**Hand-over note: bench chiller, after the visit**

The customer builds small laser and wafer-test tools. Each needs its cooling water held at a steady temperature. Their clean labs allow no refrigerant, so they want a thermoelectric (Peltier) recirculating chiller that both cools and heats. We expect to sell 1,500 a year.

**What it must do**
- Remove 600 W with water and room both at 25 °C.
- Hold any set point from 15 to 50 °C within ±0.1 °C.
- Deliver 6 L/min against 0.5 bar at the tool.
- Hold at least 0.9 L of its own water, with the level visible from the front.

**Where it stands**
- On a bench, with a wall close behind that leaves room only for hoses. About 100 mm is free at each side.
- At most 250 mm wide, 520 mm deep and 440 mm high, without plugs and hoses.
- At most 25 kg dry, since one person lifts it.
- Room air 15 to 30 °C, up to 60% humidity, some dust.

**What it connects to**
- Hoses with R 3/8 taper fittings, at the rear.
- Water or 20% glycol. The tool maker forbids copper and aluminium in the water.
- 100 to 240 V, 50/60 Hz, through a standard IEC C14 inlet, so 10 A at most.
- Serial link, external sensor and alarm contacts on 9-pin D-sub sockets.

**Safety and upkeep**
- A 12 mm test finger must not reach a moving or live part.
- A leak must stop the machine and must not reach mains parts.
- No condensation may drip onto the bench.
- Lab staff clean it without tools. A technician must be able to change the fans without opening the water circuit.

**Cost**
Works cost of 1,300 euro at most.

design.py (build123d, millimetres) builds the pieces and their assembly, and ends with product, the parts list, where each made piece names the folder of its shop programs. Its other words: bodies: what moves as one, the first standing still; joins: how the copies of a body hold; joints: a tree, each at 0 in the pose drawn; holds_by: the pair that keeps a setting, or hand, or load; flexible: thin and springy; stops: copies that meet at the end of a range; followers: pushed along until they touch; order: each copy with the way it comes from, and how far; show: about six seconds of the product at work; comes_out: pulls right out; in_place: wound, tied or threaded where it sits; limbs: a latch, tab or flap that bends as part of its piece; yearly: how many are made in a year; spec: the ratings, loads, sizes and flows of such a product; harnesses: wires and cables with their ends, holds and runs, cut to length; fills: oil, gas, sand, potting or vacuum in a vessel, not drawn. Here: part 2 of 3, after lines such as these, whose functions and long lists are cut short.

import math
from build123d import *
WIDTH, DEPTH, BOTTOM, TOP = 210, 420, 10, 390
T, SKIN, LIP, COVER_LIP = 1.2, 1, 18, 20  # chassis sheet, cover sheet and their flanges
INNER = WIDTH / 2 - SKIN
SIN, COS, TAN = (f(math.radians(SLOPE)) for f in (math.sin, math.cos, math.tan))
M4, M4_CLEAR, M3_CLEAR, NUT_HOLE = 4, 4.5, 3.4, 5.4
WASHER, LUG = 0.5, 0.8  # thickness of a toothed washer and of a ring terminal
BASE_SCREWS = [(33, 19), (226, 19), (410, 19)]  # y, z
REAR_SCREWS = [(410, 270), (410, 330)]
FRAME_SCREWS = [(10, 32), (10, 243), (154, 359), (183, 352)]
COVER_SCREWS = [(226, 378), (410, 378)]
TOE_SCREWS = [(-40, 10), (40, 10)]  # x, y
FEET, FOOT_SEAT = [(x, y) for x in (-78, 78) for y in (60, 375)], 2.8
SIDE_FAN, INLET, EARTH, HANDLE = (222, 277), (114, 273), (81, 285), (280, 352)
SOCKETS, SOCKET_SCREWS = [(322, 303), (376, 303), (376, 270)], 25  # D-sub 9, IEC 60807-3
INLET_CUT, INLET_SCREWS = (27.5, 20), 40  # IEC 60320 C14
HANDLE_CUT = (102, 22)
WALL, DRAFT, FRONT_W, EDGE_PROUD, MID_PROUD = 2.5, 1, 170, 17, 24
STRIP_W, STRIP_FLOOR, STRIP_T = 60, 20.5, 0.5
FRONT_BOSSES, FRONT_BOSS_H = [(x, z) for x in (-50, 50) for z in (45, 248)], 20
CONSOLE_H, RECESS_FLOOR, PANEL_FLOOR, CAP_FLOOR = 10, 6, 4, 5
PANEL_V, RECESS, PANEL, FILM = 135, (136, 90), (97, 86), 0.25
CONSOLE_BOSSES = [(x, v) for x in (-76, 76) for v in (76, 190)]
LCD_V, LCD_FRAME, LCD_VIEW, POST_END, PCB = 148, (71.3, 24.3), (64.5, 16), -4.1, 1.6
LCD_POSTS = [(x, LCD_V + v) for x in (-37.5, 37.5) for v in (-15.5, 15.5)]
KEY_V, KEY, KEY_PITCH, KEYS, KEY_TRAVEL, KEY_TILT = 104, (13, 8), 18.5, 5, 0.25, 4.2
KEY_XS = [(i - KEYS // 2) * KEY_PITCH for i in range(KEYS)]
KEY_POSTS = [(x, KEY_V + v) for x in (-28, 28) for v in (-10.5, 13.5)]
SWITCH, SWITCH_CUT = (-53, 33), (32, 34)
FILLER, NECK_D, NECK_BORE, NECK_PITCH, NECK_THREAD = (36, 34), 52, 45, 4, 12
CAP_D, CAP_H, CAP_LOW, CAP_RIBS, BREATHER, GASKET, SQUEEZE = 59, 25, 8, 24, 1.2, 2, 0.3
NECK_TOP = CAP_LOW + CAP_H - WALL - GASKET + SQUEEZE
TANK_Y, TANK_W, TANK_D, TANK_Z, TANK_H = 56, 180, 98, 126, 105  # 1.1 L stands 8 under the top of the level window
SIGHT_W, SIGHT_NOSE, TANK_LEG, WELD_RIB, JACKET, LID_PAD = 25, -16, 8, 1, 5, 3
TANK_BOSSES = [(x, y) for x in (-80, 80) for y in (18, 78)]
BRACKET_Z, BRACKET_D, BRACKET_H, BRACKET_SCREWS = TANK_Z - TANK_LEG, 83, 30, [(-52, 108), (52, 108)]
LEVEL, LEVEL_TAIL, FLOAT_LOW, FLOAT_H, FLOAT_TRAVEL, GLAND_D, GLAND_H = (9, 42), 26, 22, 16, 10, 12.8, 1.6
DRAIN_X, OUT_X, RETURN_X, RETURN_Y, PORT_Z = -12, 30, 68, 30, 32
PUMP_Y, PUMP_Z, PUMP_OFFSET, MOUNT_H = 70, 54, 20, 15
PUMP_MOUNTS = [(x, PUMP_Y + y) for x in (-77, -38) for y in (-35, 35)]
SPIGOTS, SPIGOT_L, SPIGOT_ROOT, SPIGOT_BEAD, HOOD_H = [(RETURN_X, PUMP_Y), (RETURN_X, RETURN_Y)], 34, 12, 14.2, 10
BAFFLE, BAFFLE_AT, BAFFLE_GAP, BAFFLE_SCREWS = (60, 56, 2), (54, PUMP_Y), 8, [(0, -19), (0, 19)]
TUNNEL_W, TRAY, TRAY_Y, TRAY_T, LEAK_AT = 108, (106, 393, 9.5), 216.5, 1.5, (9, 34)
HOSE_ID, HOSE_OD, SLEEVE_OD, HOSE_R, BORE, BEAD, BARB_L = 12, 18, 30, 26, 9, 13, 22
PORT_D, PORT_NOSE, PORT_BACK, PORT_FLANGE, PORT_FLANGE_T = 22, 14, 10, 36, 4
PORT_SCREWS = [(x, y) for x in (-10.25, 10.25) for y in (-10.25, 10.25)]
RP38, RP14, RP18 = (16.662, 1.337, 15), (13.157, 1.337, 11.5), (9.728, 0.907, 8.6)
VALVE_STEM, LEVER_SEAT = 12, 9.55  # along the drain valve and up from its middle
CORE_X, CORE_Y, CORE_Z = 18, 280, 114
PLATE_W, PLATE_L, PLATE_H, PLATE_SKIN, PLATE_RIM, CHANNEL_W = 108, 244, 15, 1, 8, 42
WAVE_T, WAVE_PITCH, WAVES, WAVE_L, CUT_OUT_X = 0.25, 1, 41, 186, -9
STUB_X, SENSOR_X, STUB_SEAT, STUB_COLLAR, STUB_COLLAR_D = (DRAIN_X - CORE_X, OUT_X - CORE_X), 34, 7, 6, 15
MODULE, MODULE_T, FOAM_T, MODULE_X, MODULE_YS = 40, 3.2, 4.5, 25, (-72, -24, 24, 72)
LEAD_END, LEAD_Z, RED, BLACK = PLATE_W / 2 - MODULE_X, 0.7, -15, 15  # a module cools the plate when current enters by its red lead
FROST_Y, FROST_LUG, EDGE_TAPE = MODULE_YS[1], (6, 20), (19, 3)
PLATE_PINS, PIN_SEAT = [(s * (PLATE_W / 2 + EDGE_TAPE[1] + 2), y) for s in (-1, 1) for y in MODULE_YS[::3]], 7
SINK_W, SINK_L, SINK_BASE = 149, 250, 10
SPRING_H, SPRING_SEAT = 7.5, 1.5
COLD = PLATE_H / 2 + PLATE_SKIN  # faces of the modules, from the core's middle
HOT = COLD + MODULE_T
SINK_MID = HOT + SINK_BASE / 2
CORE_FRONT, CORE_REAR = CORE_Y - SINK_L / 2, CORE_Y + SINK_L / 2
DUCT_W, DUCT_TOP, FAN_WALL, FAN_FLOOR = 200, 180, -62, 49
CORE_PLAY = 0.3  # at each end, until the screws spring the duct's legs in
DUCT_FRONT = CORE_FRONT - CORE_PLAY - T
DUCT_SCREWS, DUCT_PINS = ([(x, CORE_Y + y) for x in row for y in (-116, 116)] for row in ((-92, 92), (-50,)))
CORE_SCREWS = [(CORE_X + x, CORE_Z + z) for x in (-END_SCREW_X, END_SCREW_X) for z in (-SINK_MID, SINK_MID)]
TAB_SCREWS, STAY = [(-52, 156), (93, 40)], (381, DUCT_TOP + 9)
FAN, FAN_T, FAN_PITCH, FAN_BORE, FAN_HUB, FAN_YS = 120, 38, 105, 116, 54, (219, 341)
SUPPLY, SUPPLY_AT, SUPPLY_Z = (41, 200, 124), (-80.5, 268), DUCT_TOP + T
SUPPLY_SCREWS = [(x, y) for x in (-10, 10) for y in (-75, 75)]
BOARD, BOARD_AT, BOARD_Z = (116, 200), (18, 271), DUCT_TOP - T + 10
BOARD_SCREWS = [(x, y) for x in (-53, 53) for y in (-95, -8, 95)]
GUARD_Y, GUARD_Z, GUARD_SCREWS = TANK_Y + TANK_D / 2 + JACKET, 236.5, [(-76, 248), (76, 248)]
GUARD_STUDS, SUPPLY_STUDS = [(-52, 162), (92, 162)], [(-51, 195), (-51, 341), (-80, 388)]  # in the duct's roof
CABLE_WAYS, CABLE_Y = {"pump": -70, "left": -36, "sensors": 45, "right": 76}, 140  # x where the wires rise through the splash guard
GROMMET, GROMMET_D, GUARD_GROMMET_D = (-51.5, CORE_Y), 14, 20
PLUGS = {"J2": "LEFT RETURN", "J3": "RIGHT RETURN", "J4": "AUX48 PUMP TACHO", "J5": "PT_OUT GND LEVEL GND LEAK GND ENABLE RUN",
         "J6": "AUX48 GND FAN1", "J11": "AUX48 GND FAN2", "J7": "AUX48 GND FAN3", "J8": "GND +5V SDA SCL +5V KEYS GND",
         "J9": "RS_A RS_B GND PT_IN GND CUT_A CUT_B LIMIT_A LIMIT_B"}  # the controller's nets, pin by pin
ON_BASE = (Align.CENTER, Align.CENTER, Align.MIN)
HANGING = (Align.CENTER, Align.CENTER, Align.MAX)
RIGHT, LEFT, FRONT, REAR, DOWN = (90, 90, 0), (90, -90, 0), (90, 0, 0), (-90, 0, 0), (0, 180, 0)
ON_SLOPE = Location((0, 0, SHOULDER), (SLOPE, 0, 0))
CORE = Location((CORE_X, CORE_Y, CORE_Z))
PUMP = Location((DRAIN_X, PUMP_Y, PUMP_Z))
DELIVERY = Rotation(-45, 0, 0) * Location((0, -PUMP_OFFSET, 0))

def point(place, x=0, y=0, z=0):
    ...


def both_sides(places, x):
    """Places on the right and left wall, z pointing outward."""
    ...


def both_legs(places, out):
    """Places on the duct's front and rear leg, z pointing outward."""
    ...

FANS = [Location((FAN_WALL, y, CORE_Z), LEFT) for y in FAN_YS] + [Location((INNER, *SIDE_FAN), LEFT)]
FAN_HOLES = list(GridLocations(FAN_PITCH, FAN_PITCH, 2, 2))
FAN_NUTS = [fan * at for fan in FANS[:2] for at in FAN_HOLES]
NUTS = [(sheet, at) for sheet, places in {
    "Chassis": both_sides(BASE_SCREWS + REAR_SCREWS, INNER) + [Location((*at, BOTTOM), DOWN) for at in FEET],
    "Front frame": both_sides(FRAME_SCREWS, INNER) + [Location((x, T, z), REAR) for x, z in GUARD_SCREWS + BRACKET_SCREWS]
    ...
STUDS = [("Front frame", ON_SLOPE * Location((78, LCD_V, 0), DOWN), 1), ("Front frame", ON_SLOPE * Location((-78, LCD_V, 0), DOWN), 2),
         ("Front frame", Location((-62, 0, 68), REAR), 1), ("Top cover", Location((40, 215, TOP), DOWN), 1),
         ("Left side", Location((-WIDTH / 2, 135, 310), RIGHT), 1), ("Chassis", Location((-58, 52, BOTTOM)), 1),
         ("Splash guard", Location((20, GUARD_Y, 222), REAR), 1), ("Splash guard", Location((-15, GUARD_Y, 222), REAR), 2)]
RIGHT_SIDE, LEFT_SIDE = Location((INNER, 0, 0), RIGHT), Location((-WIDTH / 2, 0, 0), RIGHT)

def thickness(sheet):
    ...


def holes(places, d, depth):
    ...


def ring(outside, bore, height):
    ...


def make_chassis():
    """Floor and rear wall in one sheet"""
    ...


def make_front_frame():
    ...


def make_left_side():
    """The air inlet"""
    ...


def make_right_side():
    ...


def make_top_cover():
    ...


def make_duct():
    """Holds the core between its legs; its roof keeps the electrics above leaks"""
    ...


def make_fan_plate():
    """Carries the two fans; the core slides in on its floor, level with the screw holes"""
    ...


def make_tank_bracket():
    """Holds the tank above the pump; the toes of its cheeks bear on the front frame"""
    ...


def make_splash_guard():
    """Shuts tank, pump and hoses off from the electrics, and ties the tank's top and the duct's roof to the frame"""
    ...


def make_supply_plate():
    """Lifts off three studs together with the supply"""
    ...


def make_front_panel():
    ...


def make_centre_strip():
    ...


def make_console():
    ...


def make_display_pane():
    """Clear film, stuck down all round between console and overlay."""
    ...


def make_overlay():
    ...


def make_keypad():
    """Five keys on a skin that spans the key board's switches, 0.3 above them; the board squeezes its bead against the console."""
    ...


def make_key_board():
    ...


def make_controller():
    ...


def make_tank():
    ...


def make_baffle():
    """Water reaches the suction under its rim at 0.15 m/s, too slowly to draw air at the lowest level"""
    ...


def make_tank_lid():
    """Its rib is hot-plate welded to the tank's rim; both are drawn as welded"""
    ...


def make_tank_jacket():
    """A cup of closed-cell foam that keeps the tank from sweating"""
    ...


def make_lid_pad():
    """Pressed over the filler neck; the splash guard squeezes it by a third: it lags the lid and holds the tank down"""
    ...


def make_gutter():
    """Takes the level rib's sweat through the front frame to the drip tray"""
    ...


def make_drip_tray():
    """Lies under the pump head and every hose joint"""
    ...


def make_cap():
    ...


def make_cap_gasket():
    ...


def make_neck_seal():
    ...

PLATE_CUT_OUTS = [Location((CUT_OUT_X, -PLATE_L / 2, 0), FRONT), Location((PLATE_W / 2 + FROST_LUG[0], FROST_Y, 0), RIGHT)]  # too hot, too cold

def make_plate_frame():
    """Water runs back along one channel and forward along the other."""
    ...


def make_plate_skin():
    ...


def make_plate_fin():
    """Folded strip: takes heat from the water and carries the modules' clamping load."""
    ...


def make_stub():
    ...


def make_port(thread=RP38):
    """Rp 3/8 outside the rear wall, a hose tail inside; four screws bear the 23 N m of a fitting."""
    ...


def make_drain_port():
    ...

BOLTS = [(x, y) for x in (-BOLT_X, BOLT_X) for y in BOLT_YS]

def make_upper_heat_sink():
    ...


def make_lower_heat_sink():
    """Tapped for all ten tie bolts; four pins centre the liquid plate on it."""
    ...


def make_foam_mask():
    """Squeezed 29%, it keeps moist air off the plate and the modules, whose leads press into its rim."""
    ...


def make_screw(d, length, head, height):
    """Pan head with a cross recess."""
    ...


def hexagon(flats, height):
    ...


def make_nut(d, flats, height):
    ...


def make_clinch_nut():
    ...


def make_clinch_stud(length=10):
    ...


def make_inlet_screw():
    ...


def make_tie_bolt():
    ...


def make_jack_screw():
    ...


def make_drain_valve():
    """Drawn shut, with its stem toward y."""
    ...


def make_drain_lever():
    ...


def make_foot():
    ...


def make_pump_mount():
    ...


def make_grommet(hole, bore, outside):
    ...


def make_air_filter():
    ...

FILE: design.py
def make_edge_tape():
    """Runs round the liquid plate's edge, cut out at its fittings."""
    width, thick = EDGE_TAPE
    with BuildPart() as tape:
        with BuildSketch():
            RectangleRounded(PLATE_W + 2 * thick, PLATE_L + 2 * thick, thick)
            Rectangle(PLATE_W, PLATE_L, mode=Mode.SUBTRACT)
        extrude(amount=width / 2, both=True)
        holes([Location((x, -PLATE_L / 2, 0), REAR) for x in (*STUB_X, SENSOR_X)], STUB_COLLAR_D, thick)
        with Locations(*PLATE_CUT_OUTS):
            Box(FROST_LUG[1], 16, 2 * FROST_LUG[0], mode=Mode.SUBTRACT)
    return tape.part


def make_leak_sensor():
    with BuildPart() as sensor:
        Box(24, 12, 8, align=ON_BASE)
        Box(12, 12, 0.5, align=ON_BASE, mode=Mode.SUBTRACT)
    return sensor.part


def make_tie_mount():
    with BuildPart() as mount:
        Box(12, 12, 1, align=ON_BASE)
        Box(5, 8, TIE_MOUNT_H, align=ON_BASE)
        with Locations((0, 0, 1)):
            Box(5, 4, 1.8, align=ON_BASE, mode=Mode.SUBTRACT)
    return mount.part

def make_pump():
    """The origin is the middle of the volute; the motor points to -x."""
    foot = BOTTOM + T + MOUNT_H - PUMP_Z
    with BuildPart() as pump:
        Cylinder(30, 20, rotation=(0, 90, 0))
        with Locations((-45, 0, 0)):
            Cylinder(26, 70, rotation=(0, 90, 0))
        with Locations((-45, 0, foot)):
            Box(56, 84, 4, align=ON_BASE)
            Box(56, 24, 14, align=ON_BASE)
        holes([(x - DRAIN_X, y - PUMP_Y, foot + 4) for x, y in PUMP_MOUNTS], M4_CLEAR, 4)
        for place, length in ((Rotation(*RIGHT), 36), (DELIVERY, 50), (Location((0, 0, PORT_Z - PUMP_Z), REAR), 50)):
            with Locations(place):  # suction, delivery and drain tails
                Cylinder(HOSE_ID / 2 + 0.3, length, align=ON_BASE)
                Cylinder(BORE / 2, length, align=ON_BASE, mode=Mode.SUBTRACT)
        Cylinder(27, 14, rotation=(0, 90, 0), mode=Mode.SUBTRACT)
    return pump.part


def make_hose(way, outside=HOSE_OD, bore=HOSE_ID):
    with BuildPart() as hose:
        with BuildLine() as line:
            FilletPolyline(*map(Vector, way), radius=HOSE_R) if len(way) > 2 else Line(*map(Vector, way))
        with BuildSketch(Plane(way[0], z_dir=Vector(way[1]) - Vector(way[0]))):
            Circle(outside / 2)
            Circle(bore / 2, mode=Mode.SUBTRACT)
        sweep(path=line.wire())
    return hose.part


def make_sleeve(way):
    """Covers a hose from clip to clip."""
    first, last = (Vector(way[a]) + (Vector(way[b]) - Vector(way[a])).normalized() * 13 for a, b in ((0, 1), (-1, -2)))
    return make_hose([first, *way[1:-1], last], SLEEVE_OD, HOSE_OD)


def make_hose_clip():
    """Stands 5 from the end of its hose."""
    with BuildPart() as clip:
        with BuildSketch(Plane.XY.offset(5)):
            Circle(HOSE_OD / 2 + 0.4)
            with Locations((HOSE_OD / 2 + 0.5, 0)):
                Rectangle(4, 5)
            Circle(HOSE_OD / 2 - 0.3, mode=Mode.SUBTRACT)
        extrude(amount=7)
    return clip.part


def make_module():
    """Hot side up, with the first few millimetres of its leads."""
    with BuildPart() as module:
        Box(MODULE, MODULE, MODULE_T)
        with Locations(*[Location((0, y, LEAD_Z), RIGHT) for y in (RED, BLACK)]):
            Cylinder(0.8, LEAD_END, align=ON_BASE)
    return module.part


def make_sensor():
    with BuildPart() as sensor:
        Cylinder(RP18[0] / 2, 7, align=HANGING)
        Cylinder(1.5, 22, align=HANGING)
        add(hexagon(12, 12))
    return sensor.part


def make_thermostat():
    with BuildPart() as thermostat:
        Cylinder(M4 / 2, 6, align=HANGING)
        add(hexagon(16, 4))
        Cylinder(7.5, 12, align=ON_BASE)
    return thermostat.part


def make_level_switch():
    """Trips with 38 of water left, at the middle of the level window."""
    with BuildPart() as stem:
        Cylinder(4, 14, align=HANGING)
        Cylinder(1.5, LEVEL_TAIL, align=HANGING)
        add(hexagon(14, 4))
        Cylinder(3.5, FLOAT_LOW + FLOAT_H + FLOAT_TRAVEL, align=ON_BASE)
        with Locations((0, 0, FLOAT_LOW - 2), (0, 0, FLOAT_LOW + FLOAT_H + FLOAT_TRAVEL)):
            Cylinder(6, 2, align=ON_BASE)
    return stem.part


def make_level_seal():
    with BuildPart() as seal:
        Torus(5, 1)
    return seal.part


def make_fan_frame():
    """The struts lie on z = 0, and the air leaves toward -z."""
    with BuildPart() as frame:
        with BuildSketch(Plane.XY, Plane.XY.offset(FAN_T - 6)):
            RectangleRounded(FAN, FAN, 6)
            with GridLocations(FAN_PITCH, FAN_PITCH, 2, 2):
                Circle(2.15, mode=Mode.SUBTRACT)
        extrude(amount=6)
        Cylinder(FAN / 2 - 0.2, FAN_T, align=ON_BASE)
        Hole(FAN_BORE / 2)
        with BuildSketch():
            Circle(FAN_HUB / 2)
            Rectangle(FAN_BORE + 1, 5)
            Rectangle(5, FAN_BORE + 1)
        extrude(amount=4.5)
        Cylinder(4, 25, align=ON_BASE)
    return frame.part


def make_fan_rotor():
    with BuildPart() as rotor:
        with Locations((0, 0, 21)):
            Cylinder(FAN_HUB / 2, 32)
            with PolarLocations(38, 7):
                Box(32, 28, 1.5, rotation=(50, 0, 0))  # blades
        holes([(0, 0, 25)], 8.1, 25)
    return rotor.part


def make_supply():
    """Mains terminals on the front end, 48 V on the rear."""
    with BuildPart() as supply:
        Box(*SUPPLY, align=ON_BASE)
        holes([Location((*at, 0), DOWN) for at in SUPPLY_SCREWS], M4, 8)
        with Locations((0, -SUPPLY[1] / 2, 90), (0, SUPPLY[1] / 2, 70)):
            Box(14, 16, 36)
        with Locations((SUPPLY[0] / 2, 0, SUPPLY[2] / 2)), GridLocations(0, 12, 1, 14):
            Box(2, 4, 90, mode=Mode.SUBTRACT)
    return supply.part


def make_inlet():
    with BuildPart() as inlet:
        with BuildSketch() as rim:
            Polygon((-25, -4), (-15, -12), (15, -12), (25, -4), (25, 4), (15, 12), (-15, 12), (-25, 4), align=None)
            fillet(rim.vertices(), 4)
        extrude(amount=3)
        with Locations((0, 0, 3)), GridLocations(INLET_SCREWS, 0, 2, 1):
            CounterSinkHole(M3_CLEAR / 2, 3.36, counter_sink_angle=90)
        Box(INLET_CUT[0] - 0.4, INLET_CUT[1] - 0.4, 16, align=HANGING)
        with BuildSketch(Plane.XY.offset(3)):
            Polygon((-12.3, -8.3), (12.3, -8.3), (12.3, 3.3), (7.3, 8.3), (-7.3, 8.3), (-12.3, 3.3), align=None)
        extrude(amount=-16.5, mode=Mode.SUBTRACT)
        with Locations((-7, -2, 1.5), (7, -2, 1.5), (0, 2, 1.5)):
            Box(2, 4, 16, align=HANGING)
            with Locations((0, 0, -17)):
                Box(0.8, 6.3, 8.5, align=HANGING)
    return inlet.part


def make_socket():
    with BuildPart() as socket:
        Box(31, 12.5, 4.5, align=HANGING)
        Box(18, 9, 9, align=HANGING)
        with BuildSketch() as shell:
            Trapezoid(17.5, 8.4, 80, rotation=180)
            fillet(shell.vertices(), 2)
        extrude(amount=7)
        holes([(1.385 * i, -1.42 if i % 2 else 1.42, 7) for i in range(-4, 5)], 1.1, 5)
        with GridLocations(SOCKET_SCREWS, 0, 2, 1):
            Hole(1.3)
    return socket.part


def snaps(half, panel):
    """Two barbs that spring out behind a panel."""
    with BuildPart() as barbs:
        with BuildSketch(Plane.XZ):
            Polygon((half - 0.5, -panel - 0.05), (half - 0.5, -panel - 7), (half + 0.8, -panel - 0.05), align=None)
            mirror(about=Plane.YZ)
        extrude(amount=5, both=True)
    return barbs.part


def make_handle():
    length, height = HANDLE_CUT
    with BuildPart() as handle:
        with BuildSketch():
            RectangleRounded(length + 12, height + 6, 3)
        extrude(amount=2)
        Box(length - 0.3, height - 0.3, 22, align=HANGING)
        with GridLocations(35, 0, 3, 1):
            add(snaps(height / 2, SKIN), rotation=(0, 0, 90))
        Box(length - 4, height - 4, 40, mode=Mode.SUBTRACT)
    return handle.part


def make_switch():
    with BuildPart() as housing:
        with BuildSketch():
            RectangleRounded(38, 40, 2)
        extrude(amount=4, taper=10)
        Box(SWITCH_CUT[0] - 0.3, SWITCH_CUT[1] - 0.3, 24, align=HANGING)
        add(snaps(SWITCH_CUT[0] / 2, WALL))
        Box(29, 31, 12, mode=Mode.SUBTRACT)
        Cylinder(1.05, 31, rotation=(0, 90, 0), mode=Mode.SUBTRACT)
        with Locations((0, 0, -24)), GridLocations(12, 20, 2, 2):
            Box(0.8, 6.3, 8, align=HANGING)
    return housing.part


def make_rocker():
    with BuildPart() as rocker:
        with BuildSketch(Plane.YZ):
            Polygon((-14.5, -2), (14.5, -2), (14.5, 5.5), (0, 3.2), (-14.5, 3), align=None)
        extrude(amount=14.2, both=True)
        Cylinder(1, 30.8, rotation=(0, 90, 0))
    return rocker.part


def make_tact_switch():
    with BuildPart() as body:
        Box(6, 6, 3.5, align=ON_BASE)
        with GridLocations(0, 4.5, 1, 2):
            Box(9, 0.7, 0.3, align=ON_BASE)
        holes([(0, 0, 3.5)], 3.6, 2 + KEY_TRAVEL)
    return body.part


def make_tact_plunger():
    with BuildPart() as plunger, Locations((0, 0, 1.5)):
        Cylinder(1.75, 2.8, align=ON_BASE)
    return plunger.part


def make_display():
    with BuildPart() as display:
        Box(80, 36, PCB, align=HANGING)
        holes([(x, v - LCD_V) for x, v in LCD_POSTS], 2.5, PCB)
        Box(*LCD_FRAME, 7, align=ON_BASE)
        Box(42, 19, 10, align=HANGING)  # serial interface and its socket
    return display.part


def make_screen():
    with BuildPart() as screen:
        Box(LCD_FRAME[0] - 2, LCD_FRAME[1] - 2, 0.6, align=ON_BASE)
    return screen.part


STUB_END, PORT_END, SPIGOT_END = CORE_FRONT - 5, DEPTH - 13, TANK_Z - SPIGOT_L + 20
HOSES = {  # from, to and the way between them
    "Suction hose": ("Tank-1", "Pump-1", [(*SPIGOTS[0], SPIGOT_END), (*SPIGOTS[0], PUMP_Z), point(PUMP, 16)]),
    "Delivery hose": ("Pump-1", "Stub-1", [
        point(PUMP * DELIVERY, z=30), point(PUMP * DELIVERY, z=(CORE_Z - PUMP_Z) * math.sqrt(2) - PUMP_OFFSET), (DRAIN_X, STUB_END, CORE_Z)]),
    "Outlet hose": ("Stub-2", "Port-1", [(OUT_X, STUB_END, CORE_Z), (OUT_X, 102, CORE_Z), (OUT_X, 102, PORT_Z), (OUT_X, PORT_END, PORT_Z)]),
    "Return hose": ("Port-2", "Tank-1", [(RETURN_X, PORT_END, PORT_Z), (RETURN_X, RETURN_Y, PORT_Z), (RETURN_X, RETURN_Y, SPIGOT_END)]),
    "Drain hose": ("Pump-1", "Drain port-1", [(DRAIN_X, PUMP_Y + 30, PORT_Z), (DRAIN_X, PORT_END, PORT_Z)]),
}
SLEEVED = ("Suction", "Delivery", "Outlet", "Return")  # nothing flows in the drain hose, so it stays warm
MODULES = [CORE * Plane((side * MODULE_X, y, up * (COLD + HOT) / 2), (side, 0, 0), (0, 0, up)).location
           for up in (-1, 1) for side in (-1, 1) for y in MODULE_YS]
THERMOSTATS = [CORE * Location((0, -SINK_L / 2, z), FRONT) for z in (-SINK_MID, SINK_MID)] + [CORE * at for at in PLATE_CUT_OUTS]
TIE_MOUNT_H = 4
TIES = {  # the sheet that a mount sticks to, and its place; wires run along its y
    **{name: ("Duct", Location((x, DUCT_FRONT, 158), FRONT)) for name, x in CABLE_WAYS.items()},
    "frost": ("Duct", Location((92, DUCT_FRONT, 134), FRONT)),
    **{f"fan {n}": ("Duct", Location((GROMMET[0], CORE_Y + y, DUCT_TOP - T), DOWN)) for n, y in ((1, -38), (2, 38))},
    "mains": ("Splash guard", Location((-8, 96, GUARD_Z + T), 90)), "switched": ("Splash guard", Location((-76, 96, GUARD_Z + T))),
    "leak": ("Front frame", Location((LEAK_AT[0], T, 62), REAR))}
LEVEL_Z = TANK_Z + WALL + GLAND_H
EARTH_RINGS = [WASHER, WASHER + LUG + 3.2]  # the inlet's ring lies first, under a nut of its own

if __name__ == "__main__":
    m3, m4, m4_long = make_screw(3, 6, 5.6, 2.4), make_screw(4, 6, 8, 3.1), make_screw(4, 10, 8, 3.1)
    clinch_nut, washer = make_clinch_nut(), ring(8, 4.3, WASHER)
    tapping, fan_screw, small_screw = make_screw(2.9, 8, 5.5, 2.4), make_screw(4.8, 9.5, 9.1, 4), make_screw(2.2, 6.5, 4.2, 1.8)
    skin, fin, stub, mask, port = make_plate_skin(), make_plate_fin(), make_stub(), make_foam_mask(), make_port()
    ports = [Location((x, DEPTH - T, PORT_Z), FRONT) for x in (OUT_X, RETURN_X, DRAIN_X)]
    halves = [CORE * Rotation(*DOWN), CORE]
    bolts = [CORE * Location((*at, HOT + SINK_BASE)) for at in BOLTS]
    baffle = Location((*BAFFLE_AT, TANK_Z + WALL + BAFFLE_GAP))
    clips = [Plane(way[a], z_dir=Vector(way[b]) - Vector(way[a])).location for *_, way in HOSES.values() for a, b in ((0, 1), (-1, -2))]
    inlet = Location((WIDTH / 2, *INLET), RIGHT)
    sockets = [Location((INNER, *at), RIGHT) for at in SOCKETS]
    pump_feet = [Location((*at, BOTTOM + T + MOUNT_H + 4)) for at in PUMP_MOUNTS]
    under_mounts = [Location((*at, BOTTOM), DOWN) for at in PUMP_MOUNTS]
    assembly = Compound(children=[
        Location() * make_chassis(),  # Chassis-1
        Location() * make_front_frame(),  # Front frame-1
        RIGHT_SIDE * make_right_side(),  # Right side-1
        LEFT_SIDE * make_left_side(),  # Left side-1
        Location() * make_top_cover(),  # Top cover-1
        Location() * make_duct(),  # Duct-1
        Location() * make_fan_plate(),  # Fan plate-1
        Location() * make_tank_bracket(),  # Tank bracket-1
        Location() * make_splash_guard(),  # Splash guard-1
        Location((0, 0, DUCT_TOP)) * make_supply_plate(),  # Supply plate-1
        Location((0, 0, BOTTOM + T)) * make_drip_tray(),  # Drip tray-1
        Location((*LEAK_AT, BOTTOM + T + TRAY_T)) * make_leak_sensor(),  # Leak sensor-1
        Location((-WIDTH / 2, CORE_Y, CORE_Z), LEFT) * make_air_filter(),  # Air filter-1
        Location((0, 0, 0), FRONT) * make_front_panel(),  # Front panel-1
        Location((0, -STRIP_FLOOR, 0), FRONT) * make_centre_strip(),  # Centre strip-1
        ON_SLOPE * make_console(),  # Console-1
        ON_SLOPE * Location((0, PANEL_V, PANEL_FLOOR)) * make_overlay(),  # Overlay-1
        ON_SLOPE * Location((0, LCD_V, PANEL_FLOOR - FILM)) * make_display_pane(),  # Display pane-1
        ON_SLOPE * Location((0, KEY_V, POST_END)) * make_keypad(),  # Keypad-1
        ON_SLOPE * Location((0, KEY_V, POST_END - PCB)) * make_key_board(),  # Key board-1
        *[ON_SLOPE * Location((x, KEY_V, POST_END)) * make_tact_switch() for x in KEY_XS],  # Tact switch
        *[ON_SLOPE * Location((x, KEY_V, POST_END)) * make_tact_plunger() for x in KEY_XS],  # Tact plunger
        ON_SLOPE * Location((0, LCD_V, POST_END)) * make_display(),  # Display-1
        ON_SLOPE * Location((0, LCD_V, POST_END + 7)) * make_screen(),  # Screen-1
        ON_SLOPE * Location((*SWITCH, CONSOLE_H)) * make_switch(),  # Mains switch-1
        ON_SLOPE * Location((*SWITCH, CONSOLE_H)) * make_rocker(),  # Rocker-1
        Location((0, 0, TANK_Z)) * make_tank(),  # Tank-1
        ON_SLOPE * make_tank_lid(),  # Tank lid-1
        Location((0, 0, TANK_Z)) * make_tank_jacket(),  # Tank jacket-1
        Location((0, 0, GUARD_Z - LID_PAD)) * make_lid_pad(),  # Lid pad-1
        Location() * make_gutter(),  # Gutter-1
        baffle * make_baffle(),  # Baffle-1
        *[baffle * Location((*at, BAFFLE[2])) * tapping for at in BAFFLE_SCREWS],  # Baffle screw
        ON_SLOPE * Location((*FILLER, CAP_LOW)) * make_cap(),  # Cap-1
        ON_SLOPE * Location((*FILLER, NECK_TOP - SQUEEZE)) * make_cap_gasket(),  # Cap gasket-1
        ON_SLOPE * Location((*FILLER, CAP_FLOOR)) * make_neck_seal(),  # Neck seal-1
        Location((*LEVEL, LEVEL_Z)) * make_level_switch(),  # Level switch-1
        Location((*LEVEL, LEVEL_Z + FLOAT_LOW)) * ring(24, 7.6, FLOAT_H),  # Float-1
        Location((*LEVEL, LEVEL_Z - GLAND_H / 2)) * make_level_seal(),  # Level seal-1
        Location((*LEVEL, TANK_Z - 6.8)) * make_nut(8, 13, 6.8),  # Level nut-1
        CORE * make_plate_frame(),  # Plate frame-1
        *[half * Location((0, 0, PLATE_H / 2)) * skin for half in halves],  # Plate skin
        *[CORE * Location((x - (WAVES - 1) * WAVE_PITCH / 2, -WAVE_L / 2, -PLATE_H / 2)) * fin for x in (-MODULE_X, MODULE_X)],  # Plate fin
        *[CORE * Location((x, -PLATE_L / 2, 0), FRONT) * stub for x in STUB_X],  # Stub
        CORE * Location((SENSOR_X, -PLATE_L / 2, 0), FRONT) * make_sensor(),  # Sensor-1
        *[at * make_module() for at in MODULES],  # Peltier module
        *[half * Location((0, 0, HOT - FOAM_T)) * mask for half in halves],  # Foam mask
        CORE * make_edge_tape(),  # Edge tape-1
        halves[0] * Location((0, 0, HOT)) * make_lower_heat_sink(),  # Lower heat sink-1
        CORE * Location((0, 0, HOT)) * make_upper_heat_sink(),  # Upper heat sink-1
        *[CORE * Location((*at, -HOT - PIN_SEAT)) * ring(4, 2.4, 16) for at in PLATE_PINS],  # Plate pin
        *[at * ring(13, 6.4, SPRING_SEAT) for at in bolts],  # Seat washer
        *[at * Location((0, 0, SPRING_SEAT)) * ring(12.5, 6.2, SPRING_H) for at in bolts],  # Disc spring
        *[at * Location((0, 0, SPRING_SEAT + SPRING_H)) * make_tie_bolt() for at in bolts],  # Tie bolt
        *[at * make_thermostat() for at in THERMOSTATS[:3]],  # Thermostat
        THERMOSTATS[3] * make_thermostat(),  # Frost thermostat-1
        *[at * make_fan_frame() for at in FANS[:2]],  # Main fan
        *[at * make_fan_rotor() for at in FANS[:2]],  # Main fan rotor
        FANS[2] * make_fan_frame(),  # Fan-1
        FANS[2] * make_fan_rotor(),  # Fan rotor-1
        PUMP * make_pump(),  # Pump-1
        *[Location((*at, BOTTOM + T)) * make_pump_mount() for at in PUMP_MOUNTS],  # Pump mount
        *[at * port for at in ports[:2]],  # Port
        ports[2] * make_drain_port(),  # Drain port-1
        ports[2] * Location((0, 0, -PORT_NOSE - 1), DOWN) * make_drain_valve(),  # Drain valve-1
        ports[2] * Location((0, 0, -PORT_NOSE - 1), DOWN) * Location((0, LEVER_SEAT, VALVE_STEM), REAR) * make_drain_lever(),  # Drain lever-1
        Location() * make_hose(HOSES["Suction hose"][2]),  # Suction hose-1
        Location() * make_hose(HOSES["Delivery hose"][2]),  # Delivery hose-1
        Location() * make_hose(HOSES["Outlet hose"][2]),  # Outlet hose-1
        Location() * make_hose(HOSES["Return hose"][2]),  # Return hose-1
        Location() * make_hose(HOSES["Drain hose"][2]),  # Drain hose-1
        Location() * make_sleeve(HOSES["Suction hose"][2]),  # Suction sleeve-1
        Location() * make_sleeve(HOSES["Delivery hose"][2]),  # Delivery sleeve-1
        Location() * make_sleeve(HOSES["Outlet hose"][2]),  # Outlet sleeve-1
        Location() * make_sleeve(HOSES["Return hose"][2]),  # Return sleeve-1
        *[at * make_hose_clip() for at in clips],  # Hose clip
        Location((*SUPPLY_AT, SUPPLY_Z)) * make_supply(),  # Power supply-1
        Location((*BOARD_AT, BOARD_Z)) * make_controller(),  # Controller-1
        *[Location(BOARD_AT) * Location((*at, DUCT_TOP - T)) * ring(4.2, 3, 10) for at in BOARD_SCREWS],  # Standoff
        Location((*GROMMET, DUCT_TOP)) * make_grommet(GROMMET_D, 10, 18),  # Grommet-1
        *[Location((x, CABLE_Y, DUCT_TOP + T)) * make_grommet(GUARD_GROMMET_D, 15, 25) for x in CABLE_WAYS.values()],  # Guard grommet
        *[at * make_tie_mount() for _, at in TIES.values()],  # Tie mount
        *[Location((*at, DUCT_TOP - T)) * make_clinch_stud() for at in GUARD_STUDS + SUPPLY_STUDS],  # Roof stud
        *[Location((*at, DUCT_TOP + T)) * make_nut(4, 7, 5) for at in GUARD_STUDS + SUPPLY_STUDS],  # Roof nut
        *[Location((*at, BOTTOM)) * make_clinch_stud(6) for at in DUCT_PINS],  # Pilot pin
        inlet * make_inlet(),  # Mains inlet-1
        *[at * make_socket() for at in sockets],  # Signal socket
        *[at * make_handle() for at in both_sides([HANDLE], WIDTH / 2)],  # Handle
        *[Location((*at, BOTTOM), DOWN) * make_foot() for at in FEET],  # Foot
        *[at * Location((0, 0, -thickness(sheet)), DOWN) * clinch_nut for sheet, at in NUTS],  # Clinch nut
        *[Location((*at, BOTTOM - FOOT_SEAT), DOWN) * m4 for at in FEET],  # Foot screw
        *[at * m4 for at in both_sides(BASE_SCREWS + REAR_SCREWS + FRAME_SCREWS, WIDTH / 2)],  # Side screw
        *[at * m4 for at in both_sides(COVER_SCREWS, WIDTH / 2 + SKIN)],  # Cover screw
        Location((-WIDTH / 2, *STAY), LEFT) * m4,  # Stay screw-1
        *[Location((*at, BOTTOM), DOWN) * m4 for at in TOE_SCREWS],  # Frame screw
        *[Location((x, 2 * T, z), REAR) * m4 for x, z in GUARD_SCREWS],  # Guard screw
        *[Location((x, 2 * T, z), REAR) * m4 for x, z in BRACKET_SCREWS],  # Bracket screw
        *[Location((*at, BOTTOM), DOWN) * m4 for at in DUCT_SCREWS],  # Duct screw
        *[at * m4 for at in both_legs(TAB_SCREWS, CORE_PLAY + T)],  # Fan plate screw
        *[at * m4_long for at in both_legs(CORE_SCREWS, CORE_PLAY + T)],  # Core screw
        *[at * washer for at in pump_feet + under_mounts],  # Pump lock washer
        *[at * Location((0, 0, WASHER)) * make_screw(4, 8, 8, 3.1) for at in pump_feet],  # Pump screw
        *[at * Location((0, 0, WASHER)) * make_screw(4, 5, 8, 3.1) for at in under_mounts],  # Mount screw
        *[Location(SUPPLY_AT) * Location((*at, DUCT_TOP), DOWN) * m4 for at in SUPPLY_SCREWS],  # Supply screw
        *[Location(BOARD_AT) * Location((*at, BOARD_Z + PCB)) * m3 for at in BOARD_SCREWS],  # Board screw
        *[at * Location((*hole, -T), DOWN) * m3 for at in ports for hole in PORT_SCREWS],  # Port screw
        *[FANS[2] * Location((0, 0, -SKIN), DOWN) * at * fan_screw for at in FAN_HOLES],  # Fan screw
        *[at * Location((0, 0, FAN_T)) * make_screw(4, 45, 8, 3.1) for at in FAN_NUTS],  # Main fan screw
        *[Location((x, T, z), REAR) * tapping for x, z in FRONT_BOSSES],  # Front screw
        *[ON_SLOPE * Location((*at, -T), DOWN) * tapping for at in CONSOLE_BOSSES],  # Console screw
        *[Location((*at, BRACKET_Z - T), DOWN) * tapping for at in TANK_BOSSES],  # Tank screw
        *[ON_SLOPE * Location((*at, POST_END - PCB), DOWN) * small_screw for at in LCD_POSTS + KEY_POSTS],  # Post screw
        *[inlet * Location((s * INLET_SCREWS / 2, 0, 3)) * make_inlet_screw() for s in (-1, 1)],  # Inlet screw
        *[inlet * Location((s * INLET_SCREWS / 2, 0, -SKIN), DOWN) * make_nut(3, 5.5, 4) for s in (-1, 1)],  # Inlet nut
        *[at * Location((s * SOCKET_SCREWS / 2, 0, SKIN)) * make_jack_screw() for at in sockets for s in (-1, 1)],  # Jack screw
        Location((WIDTH / 2, *EARTH), RIGHT) * make_screw(4, 12, 8, 3.1),  # Earth stud-1
        *[Location((INNER - x, *EARTH), LEFT) * make_nut(4, 7, 3.2) for x in (EARTH_RINGS[0] + LUG, EARTH_RINGS[1] + LUG + WASHER)],  # Earth nut
        *[Location((INNER - x, *EARTH), LEFT) * washer for x in (0, EARTH_RINGS[1] + LUG)],  # Toothed lock washer
        *[at * make_clinch_stud() for _, at, _ in STUDS],  # Bonding stud
        *[at * Location((0, 0, thickness(sheet))) * washer for sheet, at, _ in STUDS],  # Bonding lock washer
        *[at * Location((0, 0, thickness(sheet) + WASHER + rings * LUG)) * make_nut(4, 7, 5) for sheet, at, rings in STUDS],  # Bonding nut
    ])


def copies(name, last, first=1):
    return [f"{name}-{i}" for i in range(first, last + 1)]


def put(what, way, travel=30):
    return {"put": [what] if isinstance(what, str) else what, "from": way, "travel": travel}


def fitted_out(sheet):
    """A sheet with its clinch nuts and earth studs."""
    steps = [{"put": [f"{sheet}-1"]}]
    steps += [put(f"Clinch nut-{i}", list(-Plane(at).z_dir), 10) for i, (host, at) in enumerate(NUTS, 1) if host == sheet]
    for i, (host, at, _) in enumerate(STUDS, 1):
        if host == sheet:
            steps += [put(f"Bonding {part}-{i}", list(side * Plane(at).z_dir), 12) for part, side in (("stud", -1), ("lock washer", 1))]
    return steps


def bonding_nut(n, *way_out):
    return {"put": [f"Bonding nut-{n}"], "path": [list(Plane(STUDS[n - 1][1]).z_dir * 24), *way_out]}


def hose_on(name, *clips):
    """A hose with the sleeve that was slid over it, and the clips that are set at this step."""
    hose, *clipped = ({"put": [copy], "in_place": "threaded"} for copy in (f"{name} hose-1", *[f"Hose clip-{n}" for n in clips]))
    return [hose, *[{"put": [f"{name} sleeve-1"], "along": f"{name} hose-1"}] * (name in SLEEVED), *clipped]


def made(name, material, finish, **more):
    return {name: {"folder": name.lower().replace(" ", "_"), "material": material, "finish": finish, **more}}


def bought(what, material, finish, grams, *threads):
    return {"bought": what, "material": material, "finish": finish, "grams": grams, "threads": list(threads)}


def thread(male, d, pitch, start, end, at=(0, 0)):
    return {"male": male, "d": d, "pitch": pitch, "from": [*at, start], "to": [*at, end]}


X, Y, Z, NX, NY, NZ = [1, 0, 0], [0, 1, 0], [0, 0, 1], [-1, 0, 0], [0, -1, 0], [0, 0, -1]
OUT, IN = [0, -SIN, COS], [0, SIN, -COS]  # square to the console
DOWNHILL = [0, -COS, -SIN]
KEY_NUMBERS = range(1, KEYS + 1)
NECK_THREADS = [thread(True, NECK_D, NECK_PITCH, NECK_TOP - NECK_THREAD, NECK_TOP, FILLER)]
CAP_THREADS = [thread(False, NECK_D, NECK_PITCH, 9, CAP_H - WALL)]
ZINC_SHEET, STAINLESS, GREY = "galvanised steel DX51D", "stainless steel 304", "#b4b1b4 paint"
FAN_UNIT = "axial fan 120 x 120 x 38, 48 V 20 W, 360 m3/h, with stall signal"
MAIN_FAN_UNIT = "high-pressure axial fan 120 x 120 x 38, 48 V 36 W, 380 m3/h free, 185 m3/h at 200 Pa, with stall signal"
ROTORS = [*copies("Main fan rotor", 2), "Fan rotor-1"]
SWITCH_UNIT = "rocker switch with overcurrent circuit breaker, 2-pole, 250 V 10 A, snap-in"
DISPLAY_UNIT = "character LCD module 1602, 16 x 2, 80 x 36, 5 V 0.2 W, with I2C interface"
TACT_UNIT = "surface-mount tact switch, 6 square, 4.3 high, 1.6 N"
WASHER_UNIT = "toothed lock washer DIN 6797 M4"
LEVEL_UNIT = "reed float level switch, PP, M8 stem"
VALVE_UNIT = "small ball valve, stainless, R1/4 male, with lever and tail for 9 mm hose"


# Wiring

def end(copy, by, at, out, **more):
    return {"on": copy, "by": by, "at": at, "out": out, **more}


def plug(ref, **more):
    return {"board": "Controller-1", "ref": ref, **more}


def tie(name, bundle=5.2):
    at = TIES[name][1]
    return {"tie": f"Tie mount-{list(TIES).index(name) + 1}", "at": point(at, z=TIE_MOUNT_H + bundle / 2), "along": list(Plane(at).y_dir)}


def through_guard(name):
    return [[CABLE_WAYS[name], CABLE_Y + 1, DUCT_TOP + z] for z in (-4, 12)]


def harness(name, after, ends, runs, wires, **holds):
    return {"name": name, "after": after, "ends": ends, "holds": holds, "runs": runs, "wires": wires}


def plug_wires(ref, far_pins, amps=0.05):
    """One wire from each pin of a controller plug."""
    colours = {"GND": "black", "AUX48": "red", "+5V": "orange"}
    return [[net, f"plug.{i}", far, f"AWG24 {colours.get(net, 'white')}", amps]
            for i, (net, far) in enumerate(zip(PLUGS[ref].split(), far_pins.split()), 1)]


def module_lead(n, pole):
    """The RED or BLACK lead of a module, wherever it comes to lie."""
    at = MODULES[n - 1]
    return end(f"Peltier module-{n}", "lead", point(at, LEAD_END, pole, LEAD_Z), list(Plane(at).x_dir))


def module_link(a, b):
    return harness(f"Module link {a}", "Upper heat sink-1", {"a": module_lead(a, BLACK), "b": module_lead(b, RED)},
                   [["a", 26 if abs(a - b) == 1 else 38, "b"]], [[f"SERIES{a}", "a.1", "b.1", "AWG18 PTFE red", 7]])


def module_feed(side, ref, reach):
    """Pin 1 feeds a string's first red lead, pin 2 takes its last black one; PTFE bears the sinks' 75 C."""
    first, *_, last = STRINGS[side]
    x = point(MODULES[first - 1], LEAD_END + 7)[0]
    ends = {"red": module_lead(first, RED), "black": module_lead(last, BLACK), "plug": plug(ref, keyed="either socket serves")}
    runs = [[lead, 56, [x, CORE_FRONT + 20, CORE_Z], "fork"] for lead in ("red", "black")] + [["fork", 54, "tie", reach, *through_guard(side), "plug"]]
    wires = [[net, f"plug.{pin}", f"{lead}.1", f"AWG18 PTFE {lead}", 7] for pin, net, lead in zip((1, 2), PLUGS[ref].split(), ends)]
    return harness(f"Module feed {side}", "Frame screw-1", ends, runs, wires, fork={"at": [x, CORE_FRONT - 8, CORE_Z], "along": NY}, tie=tie(side))


def fan_lead(n, ref, length):
    """Each main fan has its own plug, which passes the grommet."""
    ends = {"plug": plug(ref, keyed="either socket serves"), "fan": end(f"Main fan-{n}", "lead", [FAN_WALL, FAN_YS[n - 1], CORE_Z + 46], X, row=Y, pitch=1.6)}
    rise = [[GROMMET[0] + 1, GROMMET[1] + 4 * n - 6, DUCT_TOP + z] for z in (-6, 12)]
    return harness(f"Main fan {n}", "Main fan screw-1", ends, [["fan", 34, "tie", length, *rise, "plug"]], plug_wires(ref, "fan.1 fan.2 fan.3", 0.75),
                   tie=tie(f"fan {n}"))


def switch_tabs(v):
    return end("Mains switch-1", "spade 6.3", point(ON_SLOPE, SWITCH[0], SWITCH[1] + v, CONSOLE_H - 32), IN, row=X, pitch=12)


def supply_screws(way, z):
    return end("Power supply-1", "screw", [SUPPLY_AT[0], SUPPLY_AT[1] + way * (SUPPLY[1] / 2 + 8), SUPPLY_Z + z], [0, way, 0], row=Z, pitch=9.5)


def mains_pair(live, neutral):
    return [[live, "a.1", "b.1", "1.5 mm2 brown", 9.5], [neutral, "a.2", "b.2", "1.5 mm2 blue", 9.5]]


def main_ring(n, out):
    return end("Earth stud-1", "ring M4", [INNER - EARTH_RINGS[n], *EARTH], out, row=NX)


def stud_ring(n, out, under=0, **more):
    sheet, at, _ = STUDS[n - 1]
    return end(f"Bonding stud-{n}", "ring M4", point(at, z=thickness(sheet) + WASHER + under * LUG), out, row=list(Plane(at).z_dir), **more)


def earth(name, after, a, b, *run):
    return harness(f"{name} earth", after, {"a": a, "b": b}, [["a", *run, "b"]], [["PE", "a.1", "b.1", "1.5 mm2 green-yellow"]])


# The modules in the order of the current. The layers lie back to back, so a string runs rearward in one and forward in the other.
STRINGS = {"left": (1, 2, 3, 4, 12, 11, 10, 9), "right": (13, 14, 15, 16, 8, 7, 6, 5)}  # 6 A each at full load, limited to 7
HARNESSES = [
    *[module_link(a, b) for string in STRINGS.values() for a, b in zip(string, string[1:])],
    module_feed("left", "J2", 105),
    module_feed("right", "J3", 160),
    harness("Mains", "@right side",
            {"a": end("Mains inlet-1", "spade 6.3", [WIDTH / 2 - 24, INLET[0], INLET[1] - 2], NX, row=Y, pitch=14), "b": switch_tabs(10)},
            [{"via": ["a", 88, "tie", 80, "b"], "cover": "sleeve"}], mains_pair("L", "N"), tie=tie("mains", 7)),
    harness("Switched mains", "Frame screw-1", {"a": switch_tabs(-10), "b": supply_screws(-1, 85)},
            [{"via": ["a", 74, "tie", 70, "b"], "cover": "sleeve"}], mains_pair("L1", "N1"), tie=tie("switched", 7)),
    # Both nuts of the inlet's stud are tightened on the bench; its lead goes to the splash guard, whose studs lie open from above.
    earth("Inlet", "Toothed lock washer-1", end("Mains inlet-1", "spade 6.3", [WIDTH / 2 - 24, INLET[0], INLET[1] + 2], NX),
          main_ring(0, [0, 0.6, 0.8]), 92, [72, 112, 305]),
    earth("Main", "Earth nut-1", main_ring(1, [0, 0.4, -0.9]), stud_ring(7, X, after="@right side"), 135, [88, 122, 228]),
    earth("Supply", "Frame screw-1", stud_ring(8, NX, under=1), supply_screws(-1, 100), 120, [-58, 125, 262]),
    earth("Frame", "Guard screw-1", stud_ring(8, Z), stud_ring(2, X), 150, [-30, 135, 290], [-45, 140, 330]),
    earth("Cover", "Bonding lock washer-4", stud_ring(1, NX, after="Handle-2"), stud_ring(4, NY), 135, [45, 165, 340]),
    earth("Left side", "Bonding lock washer-5", stud_ring(2, DOWNHILL, under=1, after="Bonding nut-7"), stud_ring(5, NY), 115, [-80, 90, 315]),
    earth("Chassis", "Bonding lock washer-6", stud_ring(3, NZ, after="Frame screw-1"), stud_ring(6, NY), 66),
    harness("48 V", "Roof nut-3", {"a": supply_screws(1, 70), "b": plug("J1")}, [["a", 130, [-45, 402, 222], "b"]],
            [["+48V", "a.1", "b.1", "AWG12 red", 17], ["GND", "a.2", "b.2", "AWG12 black", 17]]),
    harness("Pump", "Frame screw-1",
            {"plug": plug("J4", keyed="out of reach of the fans' sockets"), "pump": end("Pump-1", "lead", point(PUMP, -60, 0, 26), Z, row=X, pitch=2)},
            [["pump", 135, [-72, 100, 102], [-70, 135, 120], "tie", 165, *through_guard("pump"), [-10, 155, 232], "plug"]],
            plug_wires("J4", "pump.1 pump.2 pump.3", 0.85), tie=tie("pump")),
    harness("Sensors", "Frame screw-1",
            {"plug": plug("J5", fitted_in_place=True), "pt": end("Sensor-1", "lead", point(CORE, SENSOR_X, -PLATE_L / 2 - 12), NY, row=X, pitch=2),
             "level": end("Level switch-1", "lead", [*LEVEL, LEVEL_Z - LEVEL_TAIL], NZ, row=X, pitch=2),
             "leak": end("Leak sensor-1", "lead", [*LEAK_AT, BOTTOM + T + TRAY_T + 8], Z, row=X, pitch=2),
             "frost": end("Frost thermostat-1", "lead", point(THERMOSTATS[3], z=12), X, row=Z, pitch=2),
             **{f"hot{i}": end(f"Thermostat-{i}", "lead", point(at, z=12), NY, row=X, pitch=2) for i, at in enumerate(THERMOSTATS[:3], 1)}},
            [["level", 100, [9, 80, 88], "low"], ["leak", 58, "leak_tie", 145, [9, 22, 82], [9, 90, 84], "low"], ["hot1", 40, "low"], ["hot3", 38, "low"],
             ["low", 46, "high"], ["hot2", 32, "high"], ["pt", 50, "high"], ["frost", 135, [96, 200, CORE_Z], [94, 152, CORE_Z], "frost_tie", 100, [60, 120, 145], "high"],
             ["high", 40, "tie", 100, *through_guard("sensors"), "plug"]],
            plug_wires("J5", "pt.1 pt.2 level.1 level.2 leak.1 leak.2 hot1.1 hot2.2")
            + [[f"CHAIN{i}", f"{a}.2", f"{b}.1", "AWG24 white", 0.05] for i, (a, b) in enumerate((("hot1", "hot3"), ("hot3", "frost"), ("frost", "hot2")), 1)],
            low={"at": [9, 116, 112], "along": Z}, high={"at": [35, 124, 140], "along": [0.4, 0.8, 0.4]},
            tie=tie("sensors"), leak_tie=tie("leak"), frost_tie=tie("frost")),
    fan_lead(1, "J6", 140),
    fan_lead(2, "J11", 150),
    harness("Side fan", "@right side",
            {"plug": plug("J7", keyed="either socket serves"), "fan": end("Fan-1", "lead", [INNER - 3, SIDE_FAN[0] + FAN / 2, SIDE_FAN[1]], Y, row=Z, pitch=1.6)},
            [["fan", 135, [65, 300, 255], "plug"]], plug_wires("J7", "fan.1 fan.2 fan.3", 0.42)),
    harness("Console", "Frame screw-1",
            {"plug": plug("J8", keyed="out of reach of J9"), "keys": {"board": "Key board-1", "ref": "J1"},
             "lcd": end("Display-1", "JST XH 4", point(ON_SLOPE, 0, LCD_V, POST_END - 10), IN, row=X)},
            [["lcd", 65, "fork"], ["keys", 70, "fork"], {"via": ["fork", 135, "plug"], "cover": "sleeve"}],
            plug_wires("J8", "lcd.1 lcd.2 lcd.3 lcd.4 keys.1 keys.2 keys.3"), fork={"at": [-3, 160, 295], "along": IN}),
    # Serial link, external sensor and alarm contacts share no pin number, so a plug in the wrong socket meets nothing.
    harness("Sockets", "@right side",
            {"plug": plug("J9", keyed="out of reach of J8"),
             **{f"s{i}": end(f"Signal socket-{i}", "solder", [INNER - 9, *at], NX, row=Y, pitch=2.77) for i, at in enumerate(SOCKETS, 1)}},
            [["s1", 85, "fork"], ["s2", 80, "fork"], ["s3", 60, "fork"], ["fork", 58, "plug"]],
            plug_wires("J9", "s1.1 s1.2 s1.3 s3.4 s3.5 s2.6 s2.7 s2.8 s2.9"), fork={"at": [50, 355, 250], "along": NZ}),
]

product = {
    "name": "Thermoelectric recirculating chiller",
    "yearly": 1500,
    "pieces": {
        **made("Chassis", "steel DC01", GREY),
        **made("Front frame", "steel DC01", "#e9e8f0 paint"),
        **made("Right side", "steel DC01", GREY),
        **made("Left side", "steel DC01", GREY),
        **made("Top cover", "steel DC01", GREY),

        **made("Duct", ZINC_SHEET, "zinc steel"),
        **made("Fan plate", ZINC_SHEET, "zinc steel"),
        **made("Tank bracket", ZINC_SHEET, "zinc steel"),
        **made("Splash guard", ZINC_SHEET, "zinc steel"),
        **made("Supply plate", ZINC_SHEET, "zinc steel"),
        **made("Drip tray", "ABS", "white plastic"),
        **made("Front panel", "ABS V0", "#d3e3f8 plastic"),
        **made("Centre strip", "PC", "#666a70 plastic"),
        **made("Console", "ABS V0", "#858088 plastic"),
        **made("Overlay", "PET", "#5b8fd6 plastic"),
        **made("Display pane", "PET", "clear"),
        **made("Keypad", "silicone", "white rubber"),
        **made("Key board", "FR4", "green"),
        **made("Controller", "FR4", "green"),
        **made("Tank", "PP", "#aebde6 translucent plastic"),
        **made("Tank lid", "PP", "#aebde6 translucent plastic", threads=NECK_THREADS),
        **made("Baffle", "PP", "white plastic"),
        **made("Tank jacket", "foam", "black foam"),
        **made("Lid pad", "foam", "black foam"),
        **made("Gutter", "rubber EPDM", "black rubber"),
        **made("Cap", "PP", "#dcdce6 plastic", threads=CAP_THREADS),
        **made("Cap gasket", "rubber EPDM", "black rubber"),
        **made("Neck seal", "rubber EPDM", "black rubber"),
        **made("Plate frame", STAINLESS, "stainless steel"),
        **made("Plate skin", STAINLESS, "stainless steel"),
        **made("Plate fin", STAINLESS, "stainless steel"),
        **made("Stub", STAINLESS, "stainless steel"),
        **made("Port", STAINLESS, "stainless steel"),
        **made("Drain port", STAINLESS, "stainless steel"),
        **made("Lower heat sink", "aluminium 6063-T6", "aluminium"),
        **made("Upper heat sink", "aluminium 6063-T6", "aluminium"),
        **made("Foam mask", "foam", "black foam"),
        "Peltier module": bought("Peltier module 40 x 40 x 3.2, lapped to +-0.02, 127 couples, 18 A at most, edge-sealed, run at 6 V 35 W", "alumina", "white", 24),
        "Disc spring": bought("disc spring DIN 2093 A12.5, five nested pairs in series, 1190 N", "spring steel", "blackened steel", 5),
        "Seat washer": bought("hardened flat washer 6.4 x 13 x 1.5", "steel C45", "zinc steel", 1.2),
        "Plate pin": bought("spring pin ISO 8752 4 x 16, stainless", "stainless spring steel 301", "stainless steel", 1),
        "Pilot pin": bought("self-clinching pin 4 x 6, flush head", "steel C45", "zinc steel", 0.6),
        "Edge tape": bought("self-adhesive closed-cell foam tape 19 x 3, cut to length", "foam", "black foam", 3),
        "Air filter": bought("washable mesh dust filter 280 x 140 in a magnet frame, 0.5 mm openings", "PA6", "black plastic", 60),
        "Leak sensor": bought("water leak probe, two electrodes, self-adhesive, with leads", "ABS", "white plastic", 4),
        "Frost thermostat": bought("bimetal disc thermostat 5 C, opens when cold, M4 stud, with leads", "phenolic", "black plastic", 8, thread(True, 4, 0.7, 0, -6)),
        "Sensor": bought("Pt1000 temperature sensor in a stainless sheath, R1/8", STAINLESS, "stainless steel", 15, thread(True, *RP18[:2], 0, -7)),
        "Thermostat": bought("bimetal disc thermostat 75 C, opens when hot, M4 stud, with leads", "phenolic", "black plastic", 8, thread(True, 4, 0.7, 0, -6)),
        "Main fan": bought(MAIN_FAN_UNIT, "PBT-GF30", "black plastic", 220),
        "Main fan rotor": bought(MAIN_FAN_UNIT, "PBT-GF30", "dark grey plastic", 140),
        "Fan": bought(FAN_UNIT, "PBT-GF30", "black plastic", 200),
        "Fan rotor": bought(FAN_UNIT, "PBT-GF30", "dark grey plastic", 130),
        "Pump": bought("magnet-drive centrifugal pump, brushless, 48 V 40 W, 8 L/min at 0.8 bar, with speed signal and drain tail", "PP", "black plastic", 650),
        "Pump mount": bought("rubber buffer mount 15 x 15 M4, two tapped holes", "rubber NR on steel", "black rubber", 8,
                             thread(False, 4, 0.7, 0, 4), thread(False, 4, 0.7, MOUNT_H, MOUNT_H - 4)),
        **{name: {**bought("EPDM hose 12 x 18 with wire spiral, bend radius 25, cut to length", "rubber EPDM", "black rubber", 50), "flexible": True} for name in HOSES},
        **{f"{name} sleeve": bought("closed-cell foam insulation tube 18 x 6, cut to length", "foam", "dark grey foam", 6) for name in SLEEVED},
        "Hose clip": {**bought("spring band hose clip 18, constant tension", "stainless spring steel 301", "stainless steel", 3), "flexible": True},
        "Drain valve": bought(VALVE_UNIT, STAINLESS, "stainless steel", 70, thread(True, *RP14[:2], 0, -10)),
        "Drain lever": bought(VALVE_UNIT, STAINLESS, "stainless steel", 8),
        "Level switch": bought(LEVEL_UNIT, "PP", "white plastic", 6, thread(True, 8, 1.25, -2, -14)),
        "Float": bought(LEVEL_UNIT, "PP", "white plastic", 4),
        "Level seal": {"bought": "ORING 8x2", "material": "rubber EPDM"},
        "Level nut": {"bought": "ISO4032 M8"},
        "Power supply": bought("enclosed power supply with mains filter and fuse, 100-240 V to 48 V 900 W, 200 x 124 x 41", "aluminium", "aluminium", 1500,
                               *[thread(False, 4, 0.7, 0, 8, at) for at in SUPPLY_SCREWS]),
        "Mains inlet": bought("IEC appliance inlet C14, 10 A, screwed, 6.3 mm tabs", "PA6", "black plastic", 12),
        "Mains switch": bought(SWITCH_UNIT, "PA6", "black plastic", 35),
        "Rocker": bought(SWITCH_UNIT, "PA6", "black plastic", 5),
        "Tact switch": bought(TACT_UNIT, "PA6", "black plastic", 0.2),
        "Tact plunger": bought(TACT_UNIT, "PA6", "black plastic", 0.03),
        "Display": bought(DISPLAY_UNIT, "FR4", "green", 25),
        "Screen": bought(DISPLAY_UNIT, "glass", "#dfe8e2, lit", 3),
        "Signal socket": bought("D-sub 9 panel socket, solder cups, M2.6 inserts", "PBT-GF30", "black plastic", 7,
                                *[thread(False, 2.6, 0.45, 0, -4.5, (s * SOCKET_SCREWS / 2, 0)) for s in (-1, 1)]),
        "Jack screw": bought("D-sub jack screw M2.6", "brass", "nickel", 1, thread(True, 2.6, 0.45, 0, -5)),
        "Handle": bought("recessed pull 114 x 28, snap-in", "PA6", "#e6d69c plastic", 20),
        "Foot": bought("screw-on case foot, rubber, 20 across and 10 high", "rubber", "black rubber", 4),
        "Grommet": bought("rubber grommet for a 14 mm hole, 14 x 10, 1.5 mm panel", "rubber", "black rubber", 1),
        "Guard grommet": bought("rubber grommet for a 20 mm hole, 20 x 15, 1.5 mm panel", "rubber", "black rubber", 2),
        "Tie mount": bought("self-adhesive cable tie mount 12 x 12", "PA6", "white plastic", 0.3),
        "Standoff": {"bought": "STANDOFF M3x10"},
        "Tie bolt": {"bought": "ISO4762 M6x55", "finish": "stainless steel"},
        "Earth stud": {"bought": "ISO7045 M4x12"},
        **{f"{use} lock washer": bought(WASHER_UNIT, "spring steel", "zinc steel", 0.1) for use in ("Toothed", "Pump", "Bonding")},
        "Clinch nut": {"bought": "CLINCH M4"},
        "Bonding stud": {"bought": "STUD M4x10", "finish": GREY},  # pressed in before coating, with thread and seat masked
        "Bonding nut": {"bought": "ISO10511 M4"},
        "Roof stud": {"bought": "STUD M4x10"},
        "Roof nut": {"bought": "ISO10511 M4"},
        "Baffle screw": {"bought": "TAPPING 2.9x8", "material": STAINLESS, "finish": "stainless steel"},
